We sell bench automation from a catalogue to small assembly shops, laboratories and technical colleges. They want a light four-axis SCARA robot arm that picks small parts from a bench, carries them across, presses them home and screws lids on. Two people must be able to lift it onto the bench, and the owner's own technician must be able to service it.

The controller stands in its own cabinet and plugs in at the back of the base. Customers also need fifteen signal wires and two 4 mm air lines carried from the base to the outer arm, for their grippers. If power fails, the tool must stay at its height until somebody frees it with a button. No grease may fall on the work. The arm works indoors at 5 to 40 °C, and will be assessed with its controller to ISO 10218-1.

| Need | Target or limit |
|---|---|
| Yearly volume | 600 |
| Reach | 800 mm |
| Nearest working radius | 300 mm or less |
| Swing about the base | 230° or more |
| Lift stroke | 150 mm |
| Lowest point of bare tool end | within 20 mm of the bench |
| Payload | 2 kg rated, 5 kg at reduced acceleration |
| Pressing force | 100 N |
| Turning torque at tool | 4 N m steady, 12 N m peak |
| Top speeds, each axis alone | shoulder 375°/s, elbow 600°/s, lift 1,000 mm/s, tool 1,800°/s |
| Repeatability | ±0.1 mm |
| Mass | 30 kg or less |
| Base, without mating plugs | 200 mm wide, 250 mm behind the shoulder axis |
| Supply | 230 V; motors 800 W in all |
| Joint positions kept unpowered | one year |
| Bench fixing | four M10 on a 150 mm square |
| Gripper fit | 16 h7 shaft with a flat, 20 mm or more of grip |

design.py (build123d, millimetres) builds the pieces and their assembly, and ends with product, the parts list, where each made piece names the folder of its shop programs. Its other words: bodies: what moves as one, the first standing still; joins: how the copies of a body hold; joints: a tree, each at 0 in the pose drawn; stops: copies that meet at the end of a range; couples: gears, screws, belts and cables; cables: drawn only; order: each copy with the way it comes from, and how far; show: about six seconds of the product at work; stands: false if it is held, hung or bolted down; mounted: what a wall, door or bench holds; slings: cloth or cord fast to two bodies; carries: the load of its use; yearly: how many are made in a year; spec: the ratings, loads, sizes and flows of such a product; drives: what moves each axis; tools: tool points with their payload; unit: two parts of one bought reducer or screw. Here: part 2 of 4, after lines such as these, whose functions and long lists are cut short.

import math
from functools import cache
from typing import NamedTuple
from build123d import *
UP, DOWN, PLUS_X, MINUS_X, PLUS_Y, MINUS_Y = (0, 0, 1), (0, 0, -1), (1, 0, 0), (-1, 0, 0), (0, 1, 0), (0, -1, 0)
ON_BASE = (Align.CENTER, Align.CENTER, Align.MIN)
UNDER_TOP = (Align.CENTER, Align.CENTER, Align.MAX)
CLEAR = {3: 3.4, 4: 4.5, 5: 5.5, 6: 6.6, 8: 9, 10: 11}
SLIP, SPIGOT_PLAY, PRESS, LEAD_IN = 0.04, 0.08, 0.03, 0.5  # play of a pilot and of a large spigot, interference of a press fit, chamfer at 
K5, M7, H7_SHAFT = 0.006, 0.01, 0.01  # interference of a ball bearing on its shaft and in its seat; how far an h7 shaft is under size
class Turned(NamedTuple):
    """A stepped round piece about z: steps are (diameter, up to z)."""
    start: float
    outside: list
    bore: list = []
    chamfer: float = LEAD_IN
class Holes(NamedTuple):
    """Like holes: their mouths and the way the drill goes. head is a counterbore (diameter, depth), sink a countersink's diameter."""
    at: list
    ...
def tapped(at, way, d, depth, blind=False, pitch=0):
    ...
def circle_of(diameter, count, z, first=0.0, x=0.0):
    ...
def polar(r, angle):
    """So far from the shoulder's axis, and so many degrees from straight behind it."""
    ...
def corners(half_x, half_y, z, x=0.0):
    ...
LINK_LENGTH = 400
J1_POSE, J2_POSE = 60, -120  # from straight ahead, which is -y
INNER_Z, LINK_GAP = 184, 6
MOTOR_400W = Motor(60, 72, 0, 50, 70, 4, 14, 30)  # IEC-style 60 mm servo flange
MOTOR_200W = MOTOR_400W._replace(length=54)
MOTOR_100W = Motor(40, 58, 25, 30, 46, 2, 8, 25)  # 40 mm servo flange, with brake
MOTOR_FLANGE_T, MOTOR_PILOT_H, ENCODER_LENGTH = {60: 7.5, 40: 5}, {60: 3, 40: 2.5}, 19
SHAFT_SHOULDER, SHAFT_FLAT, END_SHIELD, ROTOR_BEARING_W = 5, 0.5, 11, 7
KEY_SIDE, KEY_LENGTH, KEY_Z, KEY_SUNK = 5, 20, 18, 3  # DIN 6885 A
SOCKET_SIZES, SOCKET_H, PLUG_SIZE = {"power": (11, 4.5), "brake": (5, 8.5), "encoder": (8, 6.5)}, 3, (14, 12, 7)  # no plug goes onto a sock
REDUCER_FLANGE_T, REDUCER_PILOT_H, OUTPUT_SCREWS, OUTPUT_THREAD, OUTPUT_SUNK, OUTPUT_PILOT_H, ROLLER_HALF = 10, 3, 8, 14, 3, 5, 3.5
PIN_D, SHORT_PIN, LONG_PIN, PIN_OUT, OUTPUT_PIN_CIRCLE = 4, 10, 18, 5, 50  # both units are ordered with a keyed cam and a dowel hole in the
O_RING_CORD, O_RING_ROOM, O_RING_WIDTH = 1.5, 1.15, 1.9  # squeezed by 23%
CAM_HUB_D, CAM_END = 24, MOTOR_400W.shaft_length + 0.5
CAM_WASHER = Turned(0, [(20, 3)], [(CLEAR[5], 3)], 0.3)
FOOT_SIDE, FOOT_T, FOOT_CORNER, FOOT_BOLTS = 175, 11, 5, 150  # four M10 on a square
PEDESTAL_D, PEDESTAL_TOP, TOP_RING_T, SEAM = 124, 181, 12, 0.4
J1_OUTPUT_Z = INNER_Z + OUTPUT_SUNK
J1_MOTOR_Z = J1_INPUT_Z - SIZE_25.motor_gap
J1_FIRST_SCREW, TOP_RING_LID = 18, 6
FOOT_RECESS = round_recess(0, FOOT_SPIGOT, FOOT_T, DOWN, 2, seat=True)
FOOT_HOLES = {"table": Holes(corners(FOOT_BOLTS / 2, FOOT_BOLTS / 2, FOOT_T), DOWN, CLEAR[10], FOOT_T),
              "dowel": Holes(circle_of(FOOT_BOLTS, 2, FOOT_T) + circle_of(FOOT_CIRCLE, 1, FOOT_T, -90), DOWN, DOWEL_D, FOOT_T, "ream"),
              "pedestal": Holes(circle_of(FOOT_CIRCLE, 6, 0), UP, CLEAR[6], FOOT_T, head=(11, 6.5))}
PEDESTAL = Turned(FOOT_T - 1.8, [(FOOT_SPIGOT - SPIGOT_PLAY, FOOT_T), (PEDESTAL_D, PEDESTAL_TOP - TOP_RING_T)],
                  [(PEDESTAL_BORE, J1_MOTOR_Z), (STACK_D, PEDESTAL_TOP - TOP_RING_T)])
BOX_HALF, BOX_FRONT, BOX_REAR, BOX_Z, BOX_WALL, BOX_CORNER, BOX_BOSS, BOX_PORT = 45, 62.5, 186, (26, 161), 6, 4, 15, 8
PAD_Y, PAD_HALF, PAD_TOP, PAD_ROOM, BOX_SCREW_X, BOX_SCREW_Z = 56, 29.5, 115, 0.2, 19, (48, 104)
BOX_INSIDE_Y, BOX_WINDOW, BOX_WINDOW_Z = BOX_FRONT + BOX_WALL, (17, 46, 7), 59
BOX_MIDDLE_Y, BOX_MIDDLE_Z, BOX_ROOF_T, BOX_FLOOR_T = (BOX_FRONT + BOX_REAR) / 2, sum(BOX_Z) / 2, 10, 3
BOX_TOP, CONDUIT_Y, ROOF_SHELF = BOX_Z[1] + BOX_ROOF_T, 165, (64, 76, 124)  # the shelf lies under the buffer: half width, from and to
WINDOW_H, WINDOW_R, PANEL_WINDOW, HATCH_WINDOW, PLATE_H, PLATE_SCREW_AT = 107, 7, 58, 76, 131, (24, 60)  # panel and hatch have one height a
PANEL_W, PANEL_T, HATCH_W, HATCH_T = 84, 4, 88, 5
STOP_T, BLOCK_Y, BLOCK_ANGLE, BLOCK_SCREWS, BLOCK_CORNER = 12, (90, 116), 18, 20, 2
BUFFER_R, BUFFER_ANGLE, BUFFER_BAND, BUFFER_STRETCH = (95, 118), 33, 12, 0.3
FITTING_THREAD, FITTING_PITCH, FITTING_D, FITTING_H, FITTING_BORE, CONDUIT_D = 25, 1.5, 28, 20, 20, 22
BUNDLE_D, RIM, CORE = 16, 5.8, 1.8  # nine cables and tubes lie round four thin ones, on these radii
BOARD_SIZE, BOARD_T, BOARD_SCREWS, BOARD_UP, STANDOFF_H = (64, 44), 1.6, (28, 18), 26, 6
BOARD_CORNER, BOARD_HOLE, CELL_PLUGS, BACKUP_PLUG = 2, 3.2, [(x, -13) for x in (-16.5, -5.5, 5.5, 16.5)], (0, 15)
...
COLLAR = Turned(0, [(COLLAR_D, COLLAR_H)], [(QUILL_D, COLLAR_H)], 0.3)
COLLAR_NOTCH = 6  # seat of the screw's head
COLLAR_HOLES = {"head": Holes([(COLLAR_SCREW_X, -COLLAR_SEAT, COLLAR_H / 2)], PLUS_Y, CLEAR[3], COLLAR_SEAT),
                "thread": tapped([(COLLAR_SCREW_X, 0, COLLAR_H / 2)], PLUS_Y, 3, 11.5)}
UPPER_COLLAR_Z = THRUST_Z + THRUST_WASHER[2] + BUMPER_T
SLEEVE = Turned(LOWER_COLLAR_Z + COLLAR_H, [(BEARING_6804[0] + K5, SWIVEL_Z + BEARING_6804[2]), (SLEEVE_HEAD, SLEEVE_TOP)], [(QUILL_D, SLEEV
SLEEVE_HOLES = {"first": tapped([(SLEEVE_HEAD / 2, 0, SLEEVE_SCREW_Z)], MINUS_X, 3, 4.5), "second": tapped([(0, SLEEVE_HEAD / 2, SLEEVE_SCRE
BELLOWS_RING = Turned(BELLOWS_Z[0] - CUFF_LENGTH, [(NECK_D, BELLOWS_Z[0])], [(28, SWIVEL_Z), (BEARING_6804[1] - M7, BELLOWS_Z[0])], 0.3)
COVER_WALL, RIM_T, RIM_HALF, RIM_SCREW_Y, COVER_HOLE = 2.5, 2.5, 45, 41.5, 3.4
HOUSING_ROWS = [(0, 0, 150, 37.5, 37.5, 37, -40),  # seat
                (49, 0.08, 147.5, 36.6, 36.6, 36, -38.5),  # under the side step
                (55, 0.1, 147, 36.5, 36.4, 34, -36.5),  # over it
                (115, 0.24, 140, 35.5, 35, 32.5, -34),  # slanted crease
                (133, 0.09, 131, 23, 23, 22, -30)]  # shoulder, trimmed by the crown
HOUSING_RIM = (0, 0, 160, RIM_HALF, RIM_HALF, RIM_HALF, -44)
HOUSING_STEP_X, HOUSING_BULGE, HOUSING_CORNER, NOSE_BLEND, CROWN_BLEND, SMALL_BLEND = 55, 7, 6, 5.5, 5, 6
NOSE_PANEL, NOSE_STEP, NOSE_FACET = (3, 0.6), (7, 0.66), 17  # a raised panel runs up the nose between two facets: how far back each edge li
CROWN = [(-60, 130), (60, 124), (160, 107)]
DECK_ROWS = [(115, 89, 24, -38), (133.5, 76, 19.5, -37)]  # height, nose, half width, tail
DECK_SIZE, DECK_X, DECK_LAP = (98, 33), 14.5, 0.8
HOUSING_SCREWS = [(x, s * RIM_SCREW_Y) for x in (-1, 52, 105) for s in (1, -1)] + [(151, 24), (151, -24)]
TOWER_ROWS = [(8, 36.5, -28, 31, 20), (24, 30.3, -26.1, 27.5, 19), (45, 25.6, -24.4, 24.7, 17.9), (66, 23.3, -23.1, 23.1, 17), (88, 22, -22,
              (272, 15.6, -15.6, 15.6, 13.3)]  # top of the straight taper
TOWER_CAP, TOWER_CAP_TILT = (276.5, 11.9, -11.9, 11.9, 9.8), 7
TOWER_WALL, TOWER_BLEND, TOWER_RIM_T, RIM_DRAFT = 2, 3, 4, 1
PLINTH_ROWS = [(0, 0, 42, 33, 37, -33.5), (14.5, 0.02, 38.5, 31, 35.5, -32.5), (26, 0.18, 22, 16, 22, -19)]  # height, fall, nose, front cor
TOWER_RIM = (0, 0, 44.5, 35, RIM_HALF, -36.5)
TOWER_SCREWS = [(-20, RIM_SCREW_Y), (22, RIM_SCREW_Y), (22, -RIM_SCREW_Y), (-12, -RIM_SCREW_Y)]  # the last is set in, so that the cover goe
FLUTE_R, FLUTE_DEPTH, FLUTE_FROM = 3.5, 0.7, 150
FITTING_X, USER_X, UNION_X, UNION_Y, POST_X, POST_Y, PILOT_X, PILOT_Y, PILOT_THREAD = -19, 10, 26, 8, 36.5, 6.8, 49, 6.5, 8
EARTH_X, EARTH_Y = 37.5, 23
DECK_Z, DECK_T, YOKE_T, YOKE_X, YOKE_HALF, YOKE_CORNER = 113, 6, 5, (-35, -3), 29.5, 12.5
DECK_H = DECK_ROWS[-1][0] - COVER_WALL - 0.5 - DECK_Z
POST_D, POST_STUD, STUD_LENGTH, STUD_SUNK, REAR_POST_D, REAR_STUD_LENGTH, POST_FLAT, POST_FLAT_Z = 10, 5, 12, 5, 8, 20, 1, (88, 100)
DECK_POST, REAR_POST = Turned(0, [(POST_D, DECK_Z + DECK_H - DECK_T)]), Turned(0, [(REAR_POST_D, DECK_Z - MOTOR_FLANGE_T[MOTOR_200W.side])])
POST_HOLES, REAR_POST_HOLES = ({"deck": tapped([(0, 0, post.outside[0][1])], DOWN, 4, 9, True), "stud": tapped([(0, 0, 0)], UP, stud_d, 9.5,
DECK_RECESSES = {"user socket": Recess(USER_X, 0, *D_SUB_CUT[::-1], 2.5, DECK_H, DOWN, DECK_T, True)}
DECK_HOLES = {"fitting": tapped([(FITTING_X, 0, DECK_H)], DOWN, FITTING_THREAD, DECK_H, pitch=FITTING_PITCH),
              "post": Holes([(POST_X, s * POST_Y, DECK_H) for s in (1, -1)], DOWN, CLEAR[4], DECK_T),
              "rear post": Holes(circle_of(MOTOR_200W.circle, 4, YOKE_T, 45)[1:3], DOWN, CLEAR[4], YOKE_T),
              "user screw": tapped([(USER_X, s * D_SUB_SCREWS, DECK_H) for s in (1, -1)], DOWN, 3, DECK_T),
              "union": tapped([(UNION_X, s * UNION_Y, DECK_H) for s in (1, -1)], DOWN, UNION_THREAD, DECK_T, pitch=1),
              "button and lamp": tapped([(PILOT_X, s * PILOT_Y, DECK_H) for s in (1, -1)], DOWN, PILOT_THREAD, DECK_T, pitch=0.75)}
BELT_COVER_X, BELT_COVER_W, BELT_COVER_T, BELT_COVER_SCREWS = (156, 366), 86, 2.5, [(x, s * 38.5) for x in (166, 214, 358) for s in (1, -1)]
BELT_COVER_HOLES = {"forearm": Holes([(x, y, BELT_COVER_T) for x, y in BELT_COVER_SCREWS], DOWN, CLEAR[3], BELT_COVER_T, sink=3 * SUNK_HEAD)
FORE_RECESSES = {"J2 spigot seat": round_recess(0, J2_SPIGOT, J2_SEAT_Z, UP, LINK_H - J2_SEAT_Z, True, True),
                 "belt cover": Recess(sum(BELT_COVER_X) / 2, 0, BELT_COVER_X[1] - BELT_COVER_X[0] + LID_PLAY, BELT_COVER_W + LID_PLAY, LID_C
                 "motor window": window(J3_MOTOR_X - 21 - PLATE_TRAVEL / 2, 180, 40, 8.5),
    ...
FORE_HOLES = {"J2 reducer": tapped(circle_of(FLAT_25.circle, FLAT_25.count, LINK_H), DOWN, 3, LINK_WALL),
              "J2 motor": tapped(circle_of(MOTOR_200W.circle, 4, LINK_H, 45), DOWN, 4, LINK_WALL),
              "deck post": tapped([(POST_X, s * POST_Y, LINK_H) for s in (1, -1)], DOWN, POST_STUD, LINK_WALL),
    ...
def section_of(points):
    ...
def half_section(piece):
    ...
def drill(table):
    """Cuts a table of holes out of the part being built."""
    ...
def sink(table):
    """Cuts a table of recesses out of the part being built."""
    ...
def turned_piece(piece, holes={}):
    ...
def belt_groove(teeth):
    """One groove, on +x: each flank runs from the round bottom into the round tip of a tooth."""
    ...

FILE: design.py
def pulley(piece, teeth, level, holes={}):
    groove = belt_groove(teeth)
    with BuildPart() as part:
        revolve(half_section(piece), Axis.Z)
        with BuildSketch(Plane.XY.offset(level[0])):
            with PolarLocations(0, teeth):
                add(groove)
        extrude(amount=level[1] - level[0], mode=Mode.SUBTRACT)
        drill(holes)
    return part.part


def flat_ring(outside, bore, thickness, holes={}):
    with BuildPart() as ring:
        with BuildSketch():
            Circle(outside / 2)
            Circle(bore / 2, mode=Mode.SUBTRACT)
        extrude(amount=thickness)
        drill(holes)
    return ring.part


# ---------------------------------------------------------------- base
def make_foot():
    with BuildPart() as foot:
        with BuildSketch():
            RectangleRounded(FOOT_SIDE, FOOT_SIDE, FOOT_CORNER)
        extrude(amount=FOOT_T)
        sink({"pedestal": FOOT_RECESS})
        drill(FOOT_HOLES)
    return foot.part


def cable_window():
    with BuildSketch(Plane.XZ) as window:
        with Locations((0, BOX_WINDOW_Z)):
            RectangleRounded(*BOX_WINDOW)
    return window.sketch


def make_pedestal():
    with BuildPart() as pedestal:
        revolve(half_section(PEDESTAL), Axis.Z)
        with Locations((0, PAD_Y, BOX_Z[0] - PAD_ROOM)):  # flat for the connector box
            Box(PEDESTAL_D, 10, PAD_TOP - BOX_Z[0] + 2 * PAD_ROOM, align=(Align.CENTER, Align.MIN, Align.MIN), mode=Mode.SUBTRACT)
        extrude(cable_window(), -PEDESTAL_D / 2, mode=Mode.SUBTRACT)
        drill(PEDESTAL_HOLES)
    return pedestal.part


def make_j1_seat():
    return turned_piece(J1_SEAT, J1_SEAT_HOLES)


def make_top_ring():
    return turned_piece(TOP_RING, TOP_RING_HOLES)


def make_cam_washer():
    return turned_piece(CAM_WASHER)


def box_outline():
    with BuildSketch() as outline:
        with Locations((0, BOX_MIDDLE_Y)):
            RectangleRounded(2 * BOX_HALF, BOX_REAR - BOX_FRONT, BOX_CORNER)
    return outline.sketch


def box_section():
    """The extruded tube, with a pad along its front and a boss in each corner."""
    with BuildSketch() as hollow:
        with Locations((0, BOX_MIDDLE_Y)):
            Rectangle(2 * (BOX_HALF - BOX_WALL), BOX_REAR - BOX_FRONT - 2 * BOX_WALL)
            with GridLocations(2 * BOX_HALF, BOX_REAR - BOX_FRONT, 2, 2):
                RectangleRounded(2 * BOX_BOSS, 2 * BOX_BOSS, BOX_WALL, mode=Mode.SUBTRACT)
    with BuildSketch() as section:
        add(box_outline())
        with Locations((0, BOX_FRONT)):
            RectangleRounded(2 * PAD_HALF, 2 * (BOX_FRONT - PAD_Y), 1)
        add(hollow.sketch, mode=Mode.SUBTRACT)
    return section.sketch


def make_connector_box():
    with BuildPart() as box:
        extrude(Pos(0, 0, BOX_Z[0]) * box_section(), BOX_Z[1] - BOX_Z[0], dir=UP)
        with Locations((0, BOX_FRONT, PAD_TOP)):
            Box(2 * BOX_HALF, 10, BOX_Z[1] - PAD_TOP, align=(Align.CENTER, Align.MAX, Align.MIN), mode=Mode.SUBTRACT)
        extrude(cable_window(), -BOX_INSIDE_Y, mode=Mode.SUBTRACT)
        for face, width in ((PANEL, PANEL_WINDOW), (HATCH, HATCH_WINDOW)):
            with BuildSketch(Plane(face)):
                RectangleRounded(width, WINDOW_H, WINDOW_R)
            extrude(amount=-BOX_WALL, mode=Mode.SUBTRACT)
        drill(BOX_HOLES)
    return box.part


def make_box_roof():
    half, start, end = ROOF_SHELF
    with BuildPart() as roof:
        with BuildSketch() as outline:
            side = [(BOX_HALF, BOX_FRONT), (half, start), (half, (start + end) / 2), (BOX_HALF, end), (BOX_HALF, BOX_REAR)]
            Polygon(*side, *[(-x, y) for x, y in side[::-1]], align=None)
            fillet(outline.vertices(), BOX_CORNER)
        extrude(amount=BOX_ROOF_T)
        drill(BOX_ROOF_HOLES)
    return roof.part


def make_box_floor():
    with BuildPart() as floor:
        extrude(box_outline(), BOX_FLOOR_T, dir=UP)
        drill(BOX_FLOOR_HOLES)
    return floor.part


def block_corners(less=0.0):
    side = [(y * math.tan(math.radians(BLOCK_ANGLE)) - less, y + s * less) for y, s in zip(BLOCK_Y, (1, -1))]
    return side + [(-x, y) for x, y in side[::-1]]


def buffer_corners():
    side = [(block_corners()[0][0], BLOCK_Y[0] - BUFFER_BAND), *[polar(r, BUFFER_ANGLE) for r in BUFFER_R], (BOX_HALF, BLOCK_Y[1] + BUFFER_BAND)]
    return side + [(-x, y) for x, y in side[::-1]]


def make_stop_block():
    with BuildPart() as block:
        with BuildSketch() as outline:
            Polygon(*block_corners(), align=None)
            fillet(outline.vertices(), BLOCK_CORNER)
        extrude(amount=STOP_T)
        drill(BLOCK_HOLES)
    return block.part


def make_buffer():
    with BuildSketch() as opening:
        Polygon(*block_corners(BUFFER_STRETCH), align=None)
        fillet(opening.vertices(), BLOCK_CORNER)
    with BuildPart() as buffer:
        with BuildSketch() as outline:
            Polygon(*buffer_corners(), align=None)
            fillet(outline.vertices(), BLOCK_CORNER)
            add(opening.sketch, mode=Mode.SUBTRACT)
        extrude(amount=STOP_T)
    return buffer.part


def make_connector_panel():
    with BuildPart() as panel:
        with BuildSketch():
            RectangleRounded(PANEL_W, PLATE_H, BOX_CORNER)
            with Locations(POWER_AT):
                RectangleRounded(*POWER_CUT, 2, mode=Mode.SUBTRACT)
            with Locations(D_SUB_AT):
                RectangleRounded(*D_SUB_CUT[::-1], 2.5, mode=Mode.SUBTRACT)
        extrude(amount=PANEL_T)
        drill(PANEL_HOLES)
    return panel.part


def make_battery_hatch():
    """Carries the cells and their board, which come out with it on a slack lead."""
    with BuildPart() as hatch:
        with BuildSketch():
            RectangleRounded(HATCH_W, PLATE_H, BOX_CORNER)
        extrude(amount=HATCH_T)
        drill(HATCH_HOLES)
    return hatch.part


def make_battery_board():
    with BuildPart() as board:
        with BuildSketch():
            RectangleRounded(*BOARD_SIZE, BOARD_CORNER)
            with GridLocations(2 * BOARD_SCREWS[0], 2 * BOARD_SCREWS[1], 2, 2):
                Circle(BOARD_HOLE / 2, mode=Mode.SUBTRACT)
        extrude(amount=BOARD_T)
    return board.part


def make_battery_rack():
    with BuildPart() as rack:
        with BuildSketch():
            RectangleRounded(*RACK_SIZE[:2], 1)
        extrude(amount=RACK_SIZE[2])
        drill(RACK_HOLES)
    return rack.part


# ---------------------------------------------------------------- links
def link_outline():
    half = LINK_FLAT / 2
    with BuildSketch() as outline:
        with BuildLine():
            Polyline((half, LINK_H / 2), (-half, LINK_H / 2))
            ThreePointArc((-half, LINK_H / 2), (-half - LINK_BULGE, 0), (-half, -LINK_H / 2))
            Polyline((-half, -LINK_H / 2), (half, -LINK_H / 2))
            ThreePointArc((half, -LINK_H / 2), (half + LINK_BULGE, 0), (half, LINK_H / 2))
        make_face()
    return outline.sketch


def link_cavity(wall):
    half, floor = LINK_FLAT / 2 + LINK_BULGE - wall, LINK_H / 2 - wall
    y, z, flat = half - 1, floor - CAVITY_CHAMFER, half - 6
    with BuildSketch() as cavity:
        with BuildLine():
            for s in (1, -1):
                Polyline((s * y, s * z), (s * flat, s * floor), (-s * flat, s * floor), (-s * y, s * z))
                ThreePointArc((s * y, -z), (s * half, 0), (s * y, z))
        make_face()
    return cavity.sketch


def link(wall, ends, recesses, holes):
    """A length of the extruded link profile, with its openings."""
    with BuildPart() as beam:
        with BuildSketch(Plane((ends[0], 0, LINK_H / 2), x_dir=PLUS_Y, z_dir=PLUS_X)):
            add(link_outline())
            add(link_cavity(wall), mode=Mode.SUBTRACT)
        extrude(amount=ends[1] - ends[0])
        sink(recesses)
        drill(holes)
    return beam.part


def make_inner_link():
    return link(INNER_WALL, INNER_ENDS, INNER_RECESSES, INNER_HOLES)


def make_forearm():
    return link(LINK_WALL, FORE_ENDS, FORE_RECESSES, FORE_HOLES)


def cap_profile():
    with BuildSketch(Plane.YZ) as profile:
        with BuildLine():
            Polyline((-LINK_H / 2, CAP_EDGE), (-LINK_H / 2, 0), (LINK_H / 2, 0), (LINK_H / 2, CAP_EDGE))
            ThreePointArc((LINK_H / 2, CAP_EDGE), (0, CAP_CROWN), (-LINK_H / 2, CAP_EDGE))
        make_face()
    return profile.sketch


def make_end_cap():
    with BuildPart() as cap:
        extrude(cap_profile(), LINK_FLAT, both=True)
        extrude(link_outline(), CAP_CROWN + 1, dir=UP, mode=Mode.INTERSECT)
        drill(CAP_HOLES)
    return cap.part


def make_access_lid():
    with BuildPart() as lid:
        with BuildSketch():
            RectangleRounded(*LID_SIZE, LID_CORNER)
        extrude(amount=LID_T)
        drill(LID_HOLES)
    return lid.part


def make_belt_cover():
    with BuildPart() as cover:
        with BuildSketch():
            with Locations((sum(BELT_COVER_X) / 2, 0)):
                RectangleRounded(BELT_COVER_X[1] - BELT_COVER_X[0], BELT_COVER_W, LID_CORNER)
        extrude(amount=BELT_COVER_T)
        drill(BELT_COVER_HOLES)
    return cover.part


def make_clamp_ring():
    return flat_ring(*CLAMP_RING, CLAMP_RING_T, CLAMP_HOLES)


def make_j2_output_disc():
    return turned_piece(J2_DISC, J2_DISC_HOLES)


def make_stop_pin():
    return turned_piece(STOP_PIN, STOP_PIN_HOLES)


def make_stop_sleeve():
    return flat_ring(STOP_SLEEVE_D, STOP_PIN_D - STOP_STRETCH, STOP_SLEEVE_H)


# ---------------------------------------------------------------- drives in the forearm
def make_j2_seat():
    return turned_piece(J2_SEAT, J2_SEAT_HOLES)


def motor_plate_outline():
    ear = [(PLATE_EAR_X + (JACK_Y - y) * math.tan(math.radians(JACK_TURN)), y) for y in (PLATE_HALF, PLATE_EAR_HALF)]
    half = [(PLATE_X[1], PLATE_HALF), *ear, (PLATE_X[0], PLATE_EAR_HALF)]
    with BuildSketch() as outline:
        Polygon(*half, *[(x, -y) for x, y in half[::-1]], align=None)
        fillet(outline.vertices(), PLATE_CORNER)
        with Locations(*PLATE_SCREWS):
            SlotCenterToCenter(PLATE_TRAVEL, CLEAR[4], mode=Mode.SUBTRACT)
    return outline.sketch


def make_motor_plate():
    with BuildPart() as plate:
        extrude(motor_plate_outline(), PLATE_T, dir=UP)
        sink(PLATE_RECESSES)
        drill(PLATE_HOLES)
    return plate.part


def make_jack_post():
    return turned_piece(JACK_POST, JACK_HOLES)


def make_tension_post():
    return turned_piece(PULL_POST, PULL_HOLES)


def make_screw_nut_pulley():
    return pulley(LIFT_PULLEY, LIFT_TEETH[1], LIFT_Z, LIFT_PULLEY_HOLES)


def make_screw_nut_flange():
    return flat_ring(flange_diameter(LIFT_TEETH[1]), PULLEY_BORE, RING_T, LIFT_FLANGE_HOLES)


def make_spline_nut_pulley():
    return pulley(ROLL_PULLEY, SECOND_TEETH[1], SECOND_Z, ROLL_PULLEY_HOLES)


def make_idler_shaft():
    pinion = pulley(IDLER_SHAFT, SECOND_TEETH[0], SECOND_Z)
    with BuildPart() as shaft:
        add(pinion)
        with Locations((IDLER_D / 2 - SHAFT_FLAT, 0, IDLER_FLAT[0])):
            Box(2, IDLER_D, IDLER_FLAT[1] - IDLER_FLAT[0], align=(Align.MIN, Align.CENTER, Align.MIN), mode=Mode.SUBTRACT)
    return shaft.part


def make_lower_pinion_flange():
    return turned_piece(LOWER_FLANGE)


def make_upper_pinion_flange():
    return turned_piece(UPPER_FLANGE)


def make_bearing_carrier():
    cup, sole, foot, heel, arm, top = CARRIER_Z
    with BuildPart() as carrier:
        with BuildSketch(Plane.XY.offset(sole)):
            with Locations((sum(CARRIER_X) / 2, 0)):
                RectangleRounded(CARRIER_X[1] - CARRIER_X[0], CARRIER_W, CARRIER_CORNER)
        extrude(amount=top - sole)
        with Locations((0, 0, cup)):
            Cylinder(CARRIER_CUP / 2, sole - cup, align=ON_BASE)
        with BuildSketch(Plane.XZ):
            with Locations((sum(CARRIER_GAP) / 2, (foot + arm) / 2)):
                RectangleRounded(CARRIER_GAP[1] - CARRIER_GAP[0], arm - foot, CARRIER_FILLET)
            with Locations((CARRIER_GAP[0], heel)):
                Rectangle(CARRIER_GAP[0] - CARRIER_X[0], top - heel, align=(Align.MAX, Align.MIN))
                Rectangle(2 * CARRIER_FILLET, arm - heel, align=(Align.CENTER, Align.MIN))
        extrude(amount=CARRIER_W, both=True, mode=Mode.SUBTRACT)
        sink(CARRIER_RECESSES)
        drill(CARRIER_HOLES)
    return carrier.part


def make_upper_nut_housing():
    with BuildPart() as housing:
        with BuildSketch(Plane.XY.offset(LINK_H)):
            RectangleRounded(*UPPER_SIZE, UPPER_CORNER)
        extrude(amount=UPPER_TOP - LINK_H)
        sink(UPPER_RECESSES)
        drill(UPPER_HOLES)
    return housing.part


def make_lower_nut_housing():
    return turned_piece(LOWER_HOUSING, LOWER_HOLES)

def make_stroke_collar():
    with BuildPart() as collar:
        revolve(half_section(COLLAR), Axis.Z)
        with BuildSketch(Plane.XZ.offset(COLLAR_SEAT)):
            with Locations((COLLAR_SCREW_X + COLLAR_NOTCH / 2, COLLAR_H / 2)):
                SlotCenterToCenter(COLLAR_NOTCH, COLLAR_NOTCH)
        extrude(amount=COLLAR_D / 2, mode=Mode.SUBTRACT)
        drill(COLLAR_HOLES)
        Box(COLLAR_D, COLLAR_SLIT, COLLAR_H, align=(Align.MIN, Align.CENTER, Align.MIN), mode=Mode.SUBTRACT)
    return collar.part


def make_bumper():
    return flat_ring(BUMPER_D, BUMPER_BORE, BUMPER_T)


def make_swivel_sleeve():
    return turned_piece(SLEEVE, SLEEVE_HOLES)


def make_bellows_ring():
    return turned_piece(BELLOWS_RING)


def post_with_flats(piece, holes):
    d = piece.outside[0][0]
    with BuildPart() as post:
        revolve(half_section(piece), Axis.Z)
        with Locations((0, 0, POST_FLAT_Z[0])), PolarLocations(d / 2 - POST_FLAT, 2):
            Box(2, d, POST_FLAT_Z[1] - POST_FLAT_Z[0], align=(Align.MIN, Align.CENTER, Align.MIN), mode=Mode.SUBTRACT)
        drill(holes)
    return post.part


def make_deck_post():
    return post_with_flats(DECK_POST, POST_HOLES)


def make_rear_deck_post():
    return post_with_flats(REAR_POST, REAR_POST_HOLES)


def make_deck_plate():
    with BuildPart() as plate:
        with BuildSketch():
            with Locations((DECK_X, 0)):
                SlotOverall(*DECK_SIZE)
        extrude(amount=DECK_H)
        with Locations((YOKE_X[1], 0, 0)):
            Box(DECK_SIZE[0], DECK_SIZE[1], DECK_H - DECK_T, align=(Align.MIN, Align.CENTER, Align.MIN), mode=Mode.SUBTRACT)
        with BuildSketch():
            with Locations((sum(YOKE_X) / 2, 0)):
                RectangleRounded(YOKE_X[1] - YOKE_X[0], 2 * YOKE_HALF, YOKE_CORNER)
        extrude(amount=YOKE_T)
        sink(DECK_RECESSES)
        drill(DECK_HOLES)
    return plate.part


# ---------------------------------------------------------------- moulded covers
def outline_face(half, z, fall, blend, blend_from):
    """A face, symmetric about y = 0, on a plane that falls along x. half runs from nose to tail; a third item marks an arc's middle.
    The corners ahead of blend_from are rounded."""
    ring = half + [(x, -y, *arc) for x, y, *arc in half[-2:0:-1]]
    ring = ring[1:] + ring[:2] if len(ring[0]) > 2 else ring + ring[:1]
    points = [Vector(p[0], p[1], z - fall * p[0]) for p in ring]
    edges, k = [], 0
    while k < len(ring) - 1:
        arc = len(ring[k + 1]) > 2
        edges.append(Edge.make_three_point_arc(*points[k:k + 3]) if arc else Edge.make_line(*points[k:k + 2]))
        k += 1 + arc
    face = Face(Wire(edges))
    return face.fillet_2d(blend, [corner for corner in face.vertices() if corner.X > blend_from])


def edges_between(body, low, high):
    return [edge for edge in body.edges() if all(low < corner.Z < high for corner in edge.vertices())]


def housing_section(row, wall=0.0, drop=0.0):
    z, fall, nose, front, middle, rear, tail = row
    nose, front, middle, rear, tail, r = nose - wall, front - wall, middle - wall, rear - wall, tail + wall, HOUSING_CORNER - wall
    return outline_face([(nose, 0, "arc"), *[(nose - back + wall / 4, part * (front + wall) - 0.7 * wall) for back, part in (NOSE_PANEL, NOSE_STEP)], (nose - NOSE_FACET + wall / 2, front), (HOUSING_STEP_X, middle), (tail + r, rear),
                         (tail + 0.4 * r, rear - 0.2 * r, "arc"), (tail, rear - 0.7 * r), (tail - HOUSING_BULGE, 0, "arc")], z - drop, fall, NOSE_BLEND - wall, HOUSING_STEP_X + 1)


def deck_section(row, wall=0.0):
    z, nose, half, tail = row
    nose, half, tail, corner = nose - wall / 2, half - 0.7 * wall, tail + wall, 9 - wall / 2
    return outline_face([(nose, 0, "arc"), (nose - 1, half - corner), (nose - corner, half), (tail + 4, half), (tail, half - corner), (tail - 1, 0, "arc")], z - wall, 0, SMALL_BLEND - wall, tail - 1)


@cache
def housing_body(wall=0.0):
    """The elbow housing as a solid; with a wall, the room inside it."""
    with BuildPart() as body:
        loft([housing_section(row, wall, wall / 3 if row[0] else 0) for row in HOUSING_ROWS], ruled=True)
        with BuildSketch(Plane.XZ):
            with BuildLine():
                crown = ThreePointArc(*[(x, z - wall) for x, z in CROWN])
                Polyline(crown @ 1, (CROWN[-1][0], 150), (CROWN[0][0], 150), crown @ 0)
            make_face()
        extrude(amount=RIM_HALF, both=True, mode=Mode.SUBTRACT)
        fillet(body.faces().filter_by(GeomType.CYLINDER).sort_by(SortBy.AREA)[-1].edges(), CROWN_BLEND - wall)
        loft([deck_section(row, wall) for row in DECK_ROWS], ruled=True)
        fillet(body.faces().sort_by(Axis.Z)[-1].edges(), TOWER_BLEND - wall)
    return body.part


@cache
def make_elbow_housing():
    outside, inside = housing_body(), housing_body(COVER_WALL)
    with BuildPart() as housing:
        add(outside)
        extrude(housing_section(HOUSING_RIM), RIM_T, dir=(0, 0, 1))
        add(inside, mode=Mode.SUBTRACT)
        with BuildSketch(Plane.XY.offset(DECK_ROWS[-1][0] - COVER_WALL - 0.2)):  # window for the deck plate
            with Locations((DECK_X, 0)):
                SlotOverall(*(size - 2 * DECK_LAP for size in DECK_SIZE))
        extrude(amount=2 * COVER_WALL, mode=Mode.SUBTRACT)
        with BuildSketch():
            with Locations(*HOUSING_SCREWS):
                Circle(COVER_HOLE / 2)
        extrude(amount=RIM_T, mode=Mode.SUBTRACT)
    return housing.part


def tower_section(row, wall=0.0, tilt=0.0, drop=0.0):
    z, front, rear, half, r = row
    with BuildSketch(Location(((front + rear) / 2, 0, z - drop), (0, tilt, 0))) as section:
        RectangleRounded(front - rear - 2 * wall, 2 * (half - wall), r - wall)
    return section.sketch


def plinth_section(row, wall=0.0, drop=0.0):
    z, fall, nose, corner, half, tail = row
    nose, corner, half, tail, r = nose - wall, corner - wall, half - wall, tail + wall, 7 - wall
    return outline_face([(nose, 0, "arc"), (corner + 2, half - 7 + wall / 2), (corner - 5 + wall / 2, half), (tail + r, half), (tail + 0.35 * r, half - 0.25 * r, "arc"), (tail, half - 0.8 * r), (tail - 3, 0, "arc")], z - drop, fall, SMALL_BLEND - wall, 0)


@cache
def tower_body(wall=0.0):
    """The shaft cover as a solid; with a wall, the room inside it."""
    column = [tower_section(row, wall, drop=wall / 2) for row in TOWER_ROWS]
    cap = tower_section(TOWER_CAP, wall / 2, TOWER_CAP_TILT, wall)
    with BuildPart() as body:
        loft([plinth_section(row, wall, wall / 2 if row[0] else 0) for row in PLINTH_ROWS], ruled=True)
        fillet(edges_between(body, PLINTH_ROWS[1][0] - 3.5, PLINTH_ROWS[1][0] + 2), CROWN_BLEND - wall)
        loft(column[:-1])
        loft([*column[-2:], cap], ruled=True)
        fillet([edge for edge in edges_between(body, TOWER_ROWS[-1][0] - 3, TOWER_CAP[0] + 3) if edge.bounding_box().size.Z < 0.3 * edge.length], TOWER_BLEND - wall)
    return body.part


def flute_axis():
    """The foot of the round flute that runs up the shaft cover's front."""
    (z0, x0, *_), (z1, x1, *_) = TOWER_ROWS[-2:]
    return Plane((x0 + (x1 - x0) * (FLUTE_FROM - z0) / (z1 - z0) + FLUTE_R - FLUTE_DEPTH, 0, FLUTE_FROM), z_dir=(x1 - x0, 0, z1 - z0))


@cache
def make_shaft_cover():
    outside, inside = tower_body(), tower_body(TOWER_WALL)
    with BuildPart() as cover:
        add(outside)
        loft([plinth_section(TOWER_RIM), plinth_section(TOWER_RIM, TOWER_RIM_T * math.tan(math.radians(RIM_DRAFT)), -TOWER_RIM_T)], ruled=True)
        add(inside, mode=Mode.SUBTRACT)
        with Locations(flute_axis()):
            Cylinder(FLUTE_R, TOWER_CAP[0] - FLUTE_FROM + 5, align=ON_BASE, mode=Mode.SUBTRACT)
        with BuildSketch():
            with Locations(*TOWER_SCREWS):
                Circle(COVER_HOLE / 2)
        extrude(amount=TOWER_RIM_T, mode=Mode.SUBTRACT)
    return cover.part


# ---------------------------------------------------------------- bought: servo motors, the flange face at z = 0 and the shaft along +z
def motor_section(motor, side):
    with BuildSketch() as section:
        Rectangle(side, side)
        with GridLocations(motor.side, motor.side, 2, 2):
            notch = motor.side - motor.circle / math.sqrt(2) + 8.6
            RectangleRounded(notch, notch, 4.2, mode=Mode.SUBTRACT)
    return section.sketch


def socket_places(motor):
    """The sockets for power, brake and encoder, on the motor's +y side."""
    rows = {"power": (motor.side, 10 - motor.length), "brake": (motor.side, -motor.length - motor.brake / 2), "encoder": (motor.side - 4, -motor.length - motor.brake - ENCODER_LENGTH / 2)}
    return {kind: Plane((0, side / 2, z), x_dir=PLUS_X, z_dir=PLUS_Y).location for kind, (side, z) in rows.items() if motor.brake or kind != "brake"}


def keyed_socket(kind, grip=0.0):
    x, y = (size / 2 - grip for size in SOCKET_SIZES[kind])
    with BuildSketch() as socket:
        Polygon((-x, -y), (x, -y), (x, y - 2), (x - 2, y), (-x, y), align=None)
    return socket.sketch


def motor_screw_holes(motor):
    t = MOTOR_FLANGE_T[motor.side]
    return Holes(circle_of(motor.circle, motor.screws, -t, 45), UP, CLEAR[4], t)


def rotor_bearing_places(motor):
    return [Pos(0, 0, z) for z in (2 - END_SHIELD, END_SHIELD - 2 - ROTOR_BEARING_W - motor.length)]


def make_rotor_bearing(motor):
    return turned_piece(Turned(0, [(motor.side / 2, ROTOR_BEARING_W)], [(motor.shaft + 3 + SLIP, ROTOR_BEARING_W)], 0.3))


def make_stator(motor):
    t = MOTOR_FLANGE_T[motor.side]
    with BuildPart() as stator:
        with BuildSketch():
            RectangleRounded(motor.side, motor.side, 4)
        extrude(amount=-t)
        extrude(motor_section(motor, motor.side), -motor.length)
        Cylinder((motor.pilot - SLIP) / 2, MOTOR_PILOT_H[motor.side], align=ON_BASE)
        extrude(socket_places(motor)["power"] * keyed_socket("power"), SOCKET_H, dir=PLUS_Y)
        Cylinder(motor.shaft / 2 + 2, 2 * motor.length, mode=Mode.SUBTRACT)
        with Locations((0, 0, -END_SHIELD)):
            Cylinder(motor.side / 4 + 0.5, motor.length - 2 * END_SHIELD, align=UNDER_TOP, mode=Mode.SUBTRACT)
        with Locations(*rotor_bearing_places(motor)):
            Cylinder(motor.side / 4, ROTOR_BEARING_W, align=ON_BASE, mode=Mode.SUBTRACT)
        drill({"flange": motor_screw_holes(motor)})
    return stator.part


def shaft_end_thread(motor):
    return tapped([(0, 0, motor.shaft_length)], DOWN, 5, 11)


def make_rotor(motor):
    keyed, journal = motor.shaft > 10, motor.shaft + 3
    steps = [(journal, END_SHIELD + 0.1 - motor.length), (motor.side / 2, -END_SHIELD - 0.1), (journal, SHAFT_SHOULDER if keyed else MOTOR_PILOT_H[motor.side]), (motor.shaft - SLIP / 2, motor.shaft_length)]
    with BuildPart() as rotor:
        revolve(half_section(Turned(-motor.length - motor.brake - 10, steps)), Axis.Z)
        if keyed:
            with Locations((motor.shaft / 2 - KEY_SUNK, 0, KEY_Z)):
                add(make_key(), mode=Mode.SUBTRACT)
            drill({"end": shaft_end_thread(motor)})
        else:
            with Locations((motor.shaft / 2 - SHAFT_FLAT, 0, MOTOR_PILOT_H[motor.side] + 1.5)):
                Box(2, motor.shaft, motor.shaft_length, align=(Align.MIN, Align.CENTER, Align.MIN), mode=Mode.SUBTRACT)
    return rotor.part


def make_brake(motor):
    with BuildPart() as brake:
        extrude(Pos(0, 0, -motor.length) * motor_section(motor, motor.side), -motor.brake)
        extrude(socket_places(motor)["brake"] * keyed_socket("brake"), SOCKET_H, dir=PLUS_Y)
        Cylinder(motor.shaft / 2 + 2, 2 * (motor.length + motor.brake), mode=Mode.SUBTRACT)
    return brake.part


def make_encoder(motor):
    with BuildPart() as encoder:
        extrude(Pos(0, 0, -motor.length - motor.brake) * motor_section(motor, motor.side - 4), -ENCODER_LENGTH)
        extrude(socket_places(motor)["encoder"] * keyed_socket("encoder"), SOCKET_H, dir=PLUS_Y)
        Cylinder(motor.shaft / 2 + 2, 2 * (motor.length + motor.brake + 11), mode=Mode.SUBTRACT)
    return encoder.part


def make_plug(kind):
    with BuildPart() as plug:
        with BuildSketch():
            RectangleRounded(*PLUG_SIZE[:2], 1.5)
        extrude(amount=PLUG_SIZE[2])
        extrude(keyed_socket(kind, PRESS), SOCKET_H, dir=UP, mode=Mode.SUBTRACT)
    return plug.part


def make_key():
    with BuildPart() as key:
        with BuildSketch(Plane.YZ):
            SlotOverall(KEY_LENGTH, KEY_SIDE, rotation=90)
        extrude(amount=KEY_SIDE)
    return key.part


# ---------------------------------------------------------------- bought: strain-wave units, the output face at z = 0 and the motor toward +z
# The teeth and the cam's oval are left out, and the rollers are one ring
def roller_section(unit, grow=0.0):
    r, z, half = unit.boss / 2 + 0.25, unit.boss_height + 6.8, ROLLER_HALF + grow
    return section_of([(r - half, z), (r, z - half), (r + half, z), (r, z + half)])


def seal_section(unit):
    r, z = unit.boss / 2, unit.boss_height
    return section_of([(r, z), (r + 4, z), (r + 4, z + 2.8), (r + 2, z + 2.8), (r + 2, z + 1.2), (r, z + 1.2)])


def case_holes(unit):
    if unit.flange > unit.case:
        return Holes(circle_of(unit.circle, unit.count, unit.length - REDUCER_FLANGE_T, J1_FIRST_SCREW), UP, CLEAR[unit.screw], REDUCER_FLANGE_T)
    return Holes(circle_of(unit.circle, unit.count, unit.boss_height), UP, CLEAR[unit.screw], unit.length - unit.boss_height)


def output_holes(unit):
    return tapped(circle_of(unit.out_circle, OUTPUT_SCREWS, 0), UP, unit.out_screw, OUTPUT_THREAD)


def make_circular_spline(unit):
    """The rigid ring, in one with the outer race of the crossed-roller bearing."""
    end = unit.length + REDUCER_PILOT_H
    flange = [(unit.case, unit.length - REDUCER_FLANGE_T)] * (unit.flange > unit.case) + [(unit.flange - SLIP, unit.length), (unit.pilot - SLIP, end)]
    bore = [(unit.boss + 8, unit.boss_height + 2.8), (unit.boss + 1, unit.hub + 1), (unit.cup + 4, unit.length - 9), (unit.cup + 0.1, end)]
    with BuildPart() as case:
        revolve(half_section(Turned(unit.boss_height, flange, bore, 0.3)), Axis.Z)
        revolve(roller_section(unit), Axis.Z, mode=Mode.SUBTRACT)
        drill({"case": case_holes(unit)})
    return case.part


def make_flexspline(unit):
    """The flexible cup on its output flange, which is the bearing's inner race."""
    r, pilot, wall, end = unit.boss / 2 - SLIP / 2, unit.out_pilot / 2, 0.6, unit.length + 2
    with BuildPart() as output:
        revolve(section_of([(0, OUTPUT_PILOT_H), (pilot, OUTPUT_PILOT_H), (pilot, 0.3), (pilot + 0.3, 0), (r - 0.3, 0), (r, 0.3), (r, unit.hub - 0.5), (unit.cup / 4, unit.hub - 0.5), (unit.cup / 4, unit.hub),
                            (unit.cup / 2, unit.hub), (unit.cup / 2, end), (unit.cup / 2 - wall, end), (unit.cup / 2 - wall, unit.hub + wall), (8, unit.hub + wall), (8, unit.hub - 5), (0, unit.hub - 5)]), Axis.Z)
        revolve(roller_section(unit, SLIP), Axis.Z, mode=Mode.SUBTRACT)
        drill({"output": output_holes(unit), "dowel": output_dowel(0, UP, PIN_OUT + 0.5)})
    return output.part


def make_crossed_rollers(unit):
    with BuildPart() as rollers:
        revolve(roller_section(unit), Axis.Z)
    return rollers.part


def make_lip_seal(unit):
    with BuildPart() as seal:
        revolve(seal_section(unit), Axis.Z)
    return seal.part


def make_wave_generator(unit):
    """The cam with its thin ball bearing, measured from the motor's flange face."""
    bore = MOTOR_400W.shaft
    with BuildPart() as cam:
        revolve(half_section(Turned(SHAFT_SHOULDER, [(CAM_HUB_D, unit.motor_gap - 1), (unit.cup - 1.3, unit.motor_gap + 7.5), (CAM_HUB_D, CAM_END)], [(bore, CAM_END)], 0.3)), Axis.Z)
        Box(bore / 2 + KEY_SIDE - KEY_SUNK + 0.3, KEY_SIDE, CAM_END, align=(Align.MIN, Align.CENTER, Align.MIN), mode=Mode.SUBTRACT)
    return cam.part


def make_o_ring(bore):
    with BuildPart() as ring:
        Torus((bore + O_RING_CORD) / 2, O_RING_CORD / 2)
    return ring.part


# ---------------------------------------------------------------- bought: screw-spline, belts, bearings, bellows
RACE_HOLES = Holes(circle_of(RACE_CIRCLE, NUT_SCREWS, RACE_FLANGE_T), DOWN, CLEAR[4], RACE_FLANGE_T)
SPLINE_NUT_HOLES = tapped(circle_of(SPLINE_NUT_CIRCLE, NUT_SCREWS, SPLINE_NUT_Z[1]), DOWN, 4, 8.5)
SCREW_NUT_HOLES = tapped(circle_of(SCREW_NUT_CIRCLE, NUT_SCREWS, SCREW_NUT_Z[0]), UP, 4, 8.5)


# Each row of balls is a ridge, and the shaft's helical groove is left out
def ball_row(z, half):
    return section_of([(NUT_D / 2 - 0.5, z - half - 0.5), (NUT_D / 2 + half, z), (NUT_D / 2 - 0.5, z + half + 0.5)])


def make_quill():
    with BuildPart() as quill:
        revolve(half_section(Turned(QUILL_END, [(QUILL_D - H7_SHAFT, QUILL_END + QUILL_LENGTH)], [(QUILL_BORE, QUILL_END + QUILL_LENGTH)])), Axis.Z)
        with Locations((0, 0, QUILL_END)):
            with PolarLocations(QUILL_D / 2, SPLINE_GROOVES, 45):
                Cylinder(SPLINE_R, QUILL_LENGTH, align=ON_BASE, mode=Mode.SUBTRACT)
            with Locations((SHAFT_FLAT - QUILL_D / 2, 0, 2)):
                Box(2, QUILL_D, TOOL_FLAT, align=(Align.MAX, Align.CENTER, Align.MIN), mode=Mode.SUBTRACT)
    return quill.part


def make_nut_race():
    """The flanged outer ring in which either nut turns."""
    with BuildPart() as race:
        revolve(half_section(Turned(-RACE_LONG, [(RACE_D - SLIP, 0), (RACE_FLANGE, RACE_FLANGE_T)], [(NUT_D + SLIP, RACE_FLANGE_T)], 0.3)), Axis.Z)
        for z in RACE_ROWS:
            revolve(ball_row(z, 2 + SLIP), Axis.Z, mode=Mode.SUBTRACT)
        drill({"flange": RACE_HOLES})
    return race.part


def make_spline_nut():
    low, high = SPLINE_NUT_Z
    with BuildPart() as nut:
        revolve(half_section(Turned(low, [(SPLINE_NUT_TAIL, SPLINE_RACE_Z - RACE_LONG), (NUT_D - SLIP, high)], [(QUILL_D + SLIP, high)], 0.3)), Axis.Z)
        for z in RACE_ROWS:
            revolve(ball_row(SPLINE_RACE_Z + z, 2), Axis.Z)
        with Locations((0, 0, low + 1)), PolarLocations(QUILL_D / 2, SPLINE_GROOVES, 45):
            Cylinder(SPLINE_R - SLIP / 2, high - low - 2, align=ON_BASE)
        drill({"pulley": SPLINE_NUT_HOLES})
    return nut.part


def make_screw_nut():
    low, high = SCREW_NUT_Z
    with BuildPart() as nut:
        revolve(half_section(Turned(low, [(SCREW_NUT_D - SLIP, low + NUT_STUB), (NUT_D - SLIP, SCREW_RACE_Z + RACE_LONG), (SCREW_NUT_D, high)], [(QUILL_D + SLIP, high)], 0.3)), Axis.Z)
        for z in RACE_ROWS:
            revolve(ball_row(SCREW_RACE_Z - z, 2), Axis.Z)
        drill({"pulley": SCREW_NUT_HOLES})
    return nut.part


def make_thrust_washer():
    return flat_ring(*THRUST_WASHER)


def make_j3_motor_pulley():
    return pulley(J3_PULLEY, LIFT_TEETH[0], LIFT_Z, J3_PULLEY_HOLES)


def make_j4_motor_pulley():
    return pulley(J4_PULLEY, FIRST_TEETH[0], FIRST_Z, J4_PULLEY_HOLES)


def make_idler_pulley():
    return pulley(IDLER_PULLEY, FIRST_TEETH[1], FIRST_Z, IDLER_PULLEY_HOLES)


def belt_loop(span, small, large):
    lean = math.asin((large - small) / span)
    a, b = (-small * math.sin(lean), small * math.cos(lean)), (span - large * math.sin(lean), large * math.cos(lean))
    with BuildSketch() as loop:
        with BuildLine():
            ThreePointArc(a, (-small, 0), (a[0], -a[1]))
            Line((a[0], -a[1]), (b[0], -b[1]))
            ThreePointArc((b[0], -b[1]), (span + large, 0), b)
            Line(b, a)
        make_face()
    return loop.sketch


def make_belt(length, teeth, level):
    # The belt's back lies on the tips of both pulleys; its teeth, which lie in their grooves, are left out
    span, small, large = centre_distance(length, teeth), tip_diameter(teeth[0]) / 2, tip_diameter(teeth[1]) / 2
    with BuildPart() as belt:
        with BuildSketch(Plane.XY.offset(level[0] + BELT_PLAY)):
            add(belt_loop(span, small + BELT_BACK, large + BELT_BACK))
            add(belt_loop(span, small, large), mode=Mode.SUBTRACT)
        extrude(amount=level[1] - level[0] - 2 * BELT_PLAY)
    return belt.part


def make_inner_ring(bearing):
    return turned_piece(Turned(0, [(bearing[3], bearing[2])], [(bearing[0], bearing[2])], 0.3))


def make_outer_ring(bearing):
    return turned_piece(Turned(0, [(bearing[1], bearing[2])], [(bearing[3] + SLIP, bearing[2])], 0.3))


def make_bellows():
    low, high = BELLOWS_Z
    cuff, root, crest, ply = NECK_D / 2, BELLOWS_ROOT / 2, BELLOWS_D / 2, CUFF_T + 0.1
    step = (high - low - 2 * FOLD_T) / (2 * FOLDS)
    folds = [low + FOLD_T + k * step for k in range(2 * FOLDS + 1)]
    outer = [(crest if k % 2 else root + ply, z) for k, z in enumerate(folds)]
    inner = [(crest - ply if k % 2 else root, z) for k, z in enumerate(folds)]
    with BuildPart() as bellows:
        revolve(section_of([(cuff + CUFF_T, low), *outer, (cuff + CUFF_T, high), (cuff, high), *inner[::-1], (cuff, low)]), Axis.Z)
    return bellows.part


def make_bellows_cuff():
    return flat_ring(NECK_D + 2 * CUFF_T, NECK_D - CUFF_STRETCH, CUFF_LENGTH)


def make_band_clamp():
    r = NECK_D / 2 + CUFF_T
    with BuildPart() as clamp:
        Cylinder(r + BAND_T, BAND_W)
        with Locations((r + 3.6, 0, 0)):
            Cylinder(3.4, 12, rotation=(90, 0, 0))
        with BuildSketch(Plane((r + 3.6, -6, 0), z_dir=MINUS_Y)):
            RegularPolygon(2.5, 6, major_radius=False)
        extrude(amount=3)
        Cylinder(r, BAND_W, mode=Mode.SUBTRACT)
    return clamp.part


# ---------------------------------------------------------------- bought: electrical and air fittings, the panel's face at z = 0
FITTING_STUB, UNION_STUB, PILOT_STUB, STANDOFF_STUD, POWER_BACK, POWER_H, TOOTH_WASHER_T = 9, 10, 12, 5, 14, 29, 0.5
SOCKET_FLANGE_T, D_SUB_FLANGE_T, D_SUB_BACK, LUG_T, LUG_REACH, LUG_H = 2, 1, 8, 1, 7, 8
SOCKET_HALF, CONTACT_PITCH, GROMMET_FLANGE, GROMMET_LENGTH, GROMMET_SQUEEZE = 13, 3.3, (23, 2), 8, 0.4


def make_conduit_fitting():
    return turned_piece(Turned(-FITTING_STUB, [(FITTING_THREAD, 0), (FITTING_D, FITTING_H)], [(FITTING_BORE, FITTING_H - 10), (CONDUIT_D + 0.2, FITTING_H)]))


def make_cable_grommet():
    """The split rubber insert that grips the taped bundle where it leaves a conduit fitting."""
    return turned_piece(Turned(-GROMMET_FLANGE[1], [(GROMMET_FLANGE[0], 0), (FITTING_BORE + GROMMET_SQUEEZE, GROMMET_LENGTH)], [(BUNDLE_D, GROMMET_LENGTH)]))


def make_power_socket():
    length, width, t = POWER_FLANGE
    with BuildPart() as socket:
        with BuildSketch():
            RectangleRounded(length, width, 4)
        extrude(amount=t)
        with BuildSketch():
            RectangleRounded(60, width - 1, 5)
        extrude(amount=POWER_H)
        with BuildSketch(Plane.XY.offset(POWER_H)):
            RectangleRounded(54, width - 7, 3)
        extrude(amount=-12, mode=Mode.SUBTRACT)
        with BuildSketch(Plane.XY.offset(-POWER_BACK)):  # the insert
            RectangleRounded(POWER_CUT[0] - 4, POWER_CUT[1] - 8, 2)
        extrude(amount=POWER_BACK + POWER_H - 2)
        with BuildSketch(Plane.XY.offset(POWER_H - 2)):
            with GridLocations(4.6, 3.8, 4, 6):
                Rectangle(1.8, 1.8)
            with Locations((POWER_CUT[0] / 2 - 3, 8)):  # key
                Rectangle(4, 4)
        extrude(amount=-8, mode=Mode.SUBTRACT)
        drill({"flange": Holes(corners(*POWER_SCREWS, t), DOWN, CLEAR[4], t)})
    return socket.part


def make_round_socket(size):
    with BuildPart() as socket:
        with BuildSketch():
            RectangleRounded(size.flange, size.flange, 2.5)
        extrude(amount=SOCKET_FLANGE_T)
        Cylinder(size.barrel / 2, 2 * SOCKET_HALF)
        with Locations((0, 0, 4)):
            Cylinder(size.barrel / 2 - 1.5, SOCKET_HALF, align=ON_BASE, mode=Mode.SUBTRACT)
            with Locations((0, size.barrel / 2 - 1.8, 0)):  # key
                Box(2, 2, 8, align=ON_BASE)
            for count in size.contacts:
                with PolarLocations(CONTACT_PITCH * count / math.tau * (count > 1), count):
                    Box(0.9, 0.9, 6, align=ON_BASE)
        drill({"flange": Holes(corners(size.screws / 2, size.screws / 2, SOCKET_FLANGE_T), DOWN, 3.2, SOCKET_FLANGE_T)})
    return socket.part


def make_user_socket():
    with BuildPart() as socket:
        with BuildSketch():
            RectangleRounded(*D_SUB_FLANGE, 1)
        extrude(amount=D_SUB_FLANGE_T)
        with BuildSketch() as shell:
            Trapezoid(16.4, 8, 80)
            fillet(shell.vertices(), 2)
        extrude(amount=5.5)
        with BuildSketch():
            RectangleRounded(*D_SUB_BODY, 2.5)
        extrude(amount=-D_SUB_BACK)
        drill({"flange": Holes(circle_of(2 * D_SUB_SCREWS, 2, D_SUB_FLANGE_T), DOWN, 3.1, D_SUB_FLANGE_T)})
    return socket.part


def make_jack_screw():
    """Holds a D-sub socket to its panel, and takes the locking screw of the plug."""
    with BuildPart() as post:
        with BuildSketch():
            RegularPolygon(2.5, 6, major_radius=False, rotation=30)
        extrude(amount=4.8)
        Cylinder(1.5, STANDOFF_STUD, align=UNDER_TOP)
        drill({"4-40 UNC": Holes([(0, 0, 4.8)], DOWN, 2.8, 4)})
    return post.part


def make_air_union():
    with BuildPart() as union:
        with BuildSketch():
            RegularPolygon(5.5, 6, major_radius=False)
        extrude(amount=3)
        Cylinder(4, 5, align=ON_BASE)
        Cylinder(UNION_THREAD / 2, UNION_STUB, align=UNDER_TOP)
        Cylinder(2.05, 2 * UNION_STUB, mode=Mode.SUBTRACT)
    return union.part


def make_release_button():
    return turned_piece(Turned(-PILOT_STUB, [(PILOT_THREAD, 0), (10, 2), (6, 4.5)], [], 0.3))


def make_lamp():
    with BuildPart() as lamp:
        revolve(half_section(Turned(-PILOT_STUB, [(PILOT_THREAD, 0), (10, 2), (7, 4.5)], [], 0.3)), Axis.Z)
        fillet(lamp.edges().filter_by(GeomType.CIRCLE).group_by(Axis.Z)[-1], 0.5)
    return lamp.part


def make_tooth_washer():
    """DIN 6798 A, pressed flat."""
    with BuildPart() as washer:
        with BuildSketch():
            Circle(4)
            Circle(2.15, mode=Mode.SUBTRACT)
            with PolarLocations(4, 11):
                Rectangle(1.8, 0.5, mode=Mode.SUBTRACT)
        extrude(amount=TOOTH_WASHER_T)
    return washer.part


def make_earth_lug():
    with BuildPart() as lug:
        with BuildSketch():
            Circle(4)
            Rectangle(LUG_REACH, 4, align=(Align.MIN, Align.CENTER))
            Circle(2.15, mode=Mode.SUBTRACT)
        extrude(amount=LUG_T)
        with Locations((LUG_REACH, 0, 0)):
            Cylinder(1.8, LUG_H, align=ON_BASE)
    return lug.part


def make_cell():
    return turned_piece(Turned(0, [(CELL_D, CELL_LENGTH)]))


def make_standoff():
    with BuildPart() as standoff:
        with BuildSketch():
            RegularPolygon(2.75, 6, major_radius=False)
        extrude(amount=STANDOFF_H)
        Cylinder(1.5, STANDOFF_STUD, align=UNDER_TOP)
        drill({"top": tapped([(0, 0, STANDOFF_H)], DOWN, 3, STANDOFF_H - 1)})
    return standoff.part


# ---------------------------------------------------------------- bought: screws, the bearing face at z = 0 and the shank toward -z
CAP_HEAD, BUTTON_HEAD = {3: 5.5, 4: 7, 5: 8.5, 6: 10, 8: 13}, {3: 5.7, 4: 7.6}
CAP_KEY, SMALL_KEY, SET_KEY = {3: 2.5, 4: 3, 5: 4, 6: 5, 8: 6}, {3: 2, 4: 2.5, 5: 3}, {3: 1.5, 4: 2, 5: 2.5}


def screw(d, length, head, key, socket_depth):
    with BuildPart() as part:
        revolve(section_of([(0, -length), (0.38 * d, -length), (d / 2, 0.12 * d - length), *head, (0, head[-1][1])]), Axis.Z)
        with BuildSketch(Plane.XY.offset(head[-1][1])):
            RegularPolygon(key / 2, 6, major_radius=False)
        extrude(amount=-socket_depth, mode=Mode.SUBTRACT)
    return part.part


@cache
def cap_screw(d, length):  # ISO 4762
    r = CAP_HEAD[d] / 2
    return screw(d, length, [(d / 2, 0), (r, 0), (r, 0.9 * d), (0.9 * r, d)], CAP_KEY[d], 0.55 * d)


@cache
def button_screw(d, length):  # ISO 7380
    r = BUTTON_HEAD[d] / 2
    return screw(d, length, [(d / 2, 0), (r, 0), (r, 0.08 * d), (0.9 * r, 0.22 * d), (0.45 * r, 0.55 * d)], SMALL_KEY[d], 0.33 * d)


@cache
def sunk_screw(d, length):  # ISO 10642
    return screw(d, length, [(d / 2, (1 - SUNK_HEAD) * d / 2), (SUNK_HEAD * d / 2, 0)], SMALL_KEY[d], 0.44 * d)


@cache
def set_screw(d, length):  # ISO 4026
    return screw(d, length, [(d / 2, 0)], SET_KEY[d], 0.5 * d)


@cache
def dowel(d, length):  # ISO 2338
    return turned_piece(Turned(0, [(d, length)], [], d / 10))


# ---------------------------------------------------------------- where things stand
OVER = Rot(180, 0, 0)
INNER = Pos(0, 0, INNER_Z) * Rot(0, 0, J1_POSE - 90)
FORE = INNER * Pos(LINK_LENGTH, 0, LINK_H + LINK_GAP) * Rot(0, 0, J2_POSE)
TIP, IDLER, ON_FORE = FORE * Pos(LINK_LENGTH, 0, 0), FORE * Pos(IDLER_X, 0, 0), FORE * Pos(0, 0, LINK_H)
J1_UNIT, J1_MOTOR = Pos(0, 0, J1_OUTPUT_Z) * OVER, Pos(0, 0, J1_MOTOR_Z)
J1_OUTPUT = INNER * Pos(0, 0, OUTPUT_SUNK) * OVER
J2_UNIT, J2_MOTOR = FORE * Pos(0, 0, J2_OUTPUT_Z), ON_FORE * Rot(0, 0, -90) * OVER
J2_DISC_AT = INNER * Pos(LINK_LENGTH, 0, LINK_H)
J2_OUTPUT = J2_DISC_AT * Pos(0, 0, J2_DISC_T)
J3_AXIS, J4_AXIS = FORE * Pos(J3_MOTOR_X, 0, 0), FORE * Pos(J4_MOTOR_X, 0, 0) * Rot(0, 0, 180)
J3_MOTOR, J4_MOTOR = (axis * Pos(0, 0, MOTOR_Z) * OVER for axis in (J3_AXIS, J4_AXIS))
MOTORS = {"J1": (J1_MOTOR, MOTOR_400W), "J2": (J2_MOTOR, MOTOR_200W), "J3": (J3_MOTOR, MOTOR_100W), "J4": (J4_MOTOR, MOTOR_100W)}
PLATES = [ON_FORE * Pos(x, 0, 0) for x in (J3_MOTOR_X, J4_MOTOR_X)]
PLUGS = {kind: [frame * socket_places(motor)[kind] for frame, motor in MOTORS.values() if kind in socket_places(motor)] for kind in SOCKET_SIZES}
PULL = FORE * Pos(PULL_POST_X, 0, 0)
RACES = [TIP * Pos(0, 0, SPLINE_RACE_Z), TIP * Pos(0, 0, SCREW_RACE_Z) * Rot(0, 0, 30) * OVER]
COLLARS = [TIP * Pos(0, 0, z) * Rot(0, 0, 5) for z in (LOWER_COLLAR_Z, UPPER_COLLAR_Z)]

LIDS = [INNER * Pos(0, 0, LINK_H - LID_T), INNER * Pos(LINK_LENGTH, 0, LID_T) * OVER]
CLAMP_RINGS = [INNER * Pos(0, 0, INNER_WALL), INNER * Pos(LINK_LENGTH, 0, LINK_H - INNER_WALL) * OVER]
PINS = [INNER * Pos(J1_PIN_X, 0, INNER_WALL) * OVER, FORE * Pos(J2_PIN_X, 0, LINK_WALL) * OVER]
CAPS = [frame * Plane((x, 0, LINK_H / 2), x_dir=PLUS_Y, z_dir=way).location for frame, ends in ((INNER, INNER_ENDS), (FORE, FORE_ENDS)) for x, way in zip(ends, (MINUS_X, PLUS_X))]
PANEL, HATCH = Plane((0, BOX_REAR, BOX_MIDDLE_Z), x_dir=MINUS_X, z_dir=PLUS_Y).location, Plane((BOX_HALF, BOX_MIDDLE_Y, BOX_MIDDLE_Z), x_dir=PLUS_Y, z_dir=PLUS_X).location
BOARD, RACK = HATCH * Pos(0, BOARD_UP, -STANDOFF_H) * Rot(0, 180, 0), HATCH * Pos(0, -RACK_DOWN, -RACK_SIZE[2])
ON_BOX, ON_BOX_ROOF, UNDER_BOX = Pos(0, 0, BOX_Z[1]), Pos(0, 0, BOX_TOP), Pos(0, 0, BOX_Z[0] - BOX_FLOOR_T)
DECK, BELT_COVER = ON_FORE * Pos(0, 0, DECK_Z), FORE * Pos(0, 0, LINK_H - BELT_COVER_T)
REAR_POSTS = [ON_FORE * Pos(x, y, MOTOR_FLANGE_T[MOTOR_200W.side]) for x, y, _ in DECK_HOLES["rear post"].at]
USER_SOCKETS = [PANEL * Pos(*D_SUB_AT, PANEL_T) * Rot(0, 0, 90), DECK * Pos(USER_X, 0, DECK_H) * Rot(0, 0, 90)]
FITTINGS = [Pos(0, CONDUIT_Y, BOX_TOP), DECK * Pos(FITTING_X, 0, DECK_H)]
ARCH_WAY = Vector(*tuple(FITTINGS[1].position - FITTINGS[0].position)[:2])
GROMMETS = [Plane(place.position - Vector(UP) * FITTING_STUB, x_dir=ARCH_WAY).location for place in FITTINGS]
EARTHS = [PANEL * Pos(*EARTH_AT[0], 0) * Rot(0, 0, -90) * OVER, ON_FORE * Pos(EARTH_X, EARTH_Y, 0) * Rot(0, 0, 90),
          Plane((-BOX_SCREW_X, BOX_INSIDE_Y, BOX_EARTH_Z), x_dir=UP, z_dir=PLUS_Y).location, PANEL * Pos(*EARTH_AT[1], PANEL_T)]  # the last is outside, for the machine's own earth wire
LUG_TURNS = [(0, 45, 135, 180), (0,), (0, 45), ()]  # each earth lead has its own lug; those on one screw are stacked and fanned out
LUGS = [[place * Pos(0, 0, TOOTH_WASHER_T + k * LUG_T) * Rot(0, 0, turn) for k, turn in enumerate(turns)] for place, turns in zip(EARTHS, LUG_TURNS)]
EARTH_HEADS = [place * Pos(0, 0, TOOTH_WASHER_T + len(turns) * LUG_T) for place, turns in zip(EARTHS, LUG_TURNS)]
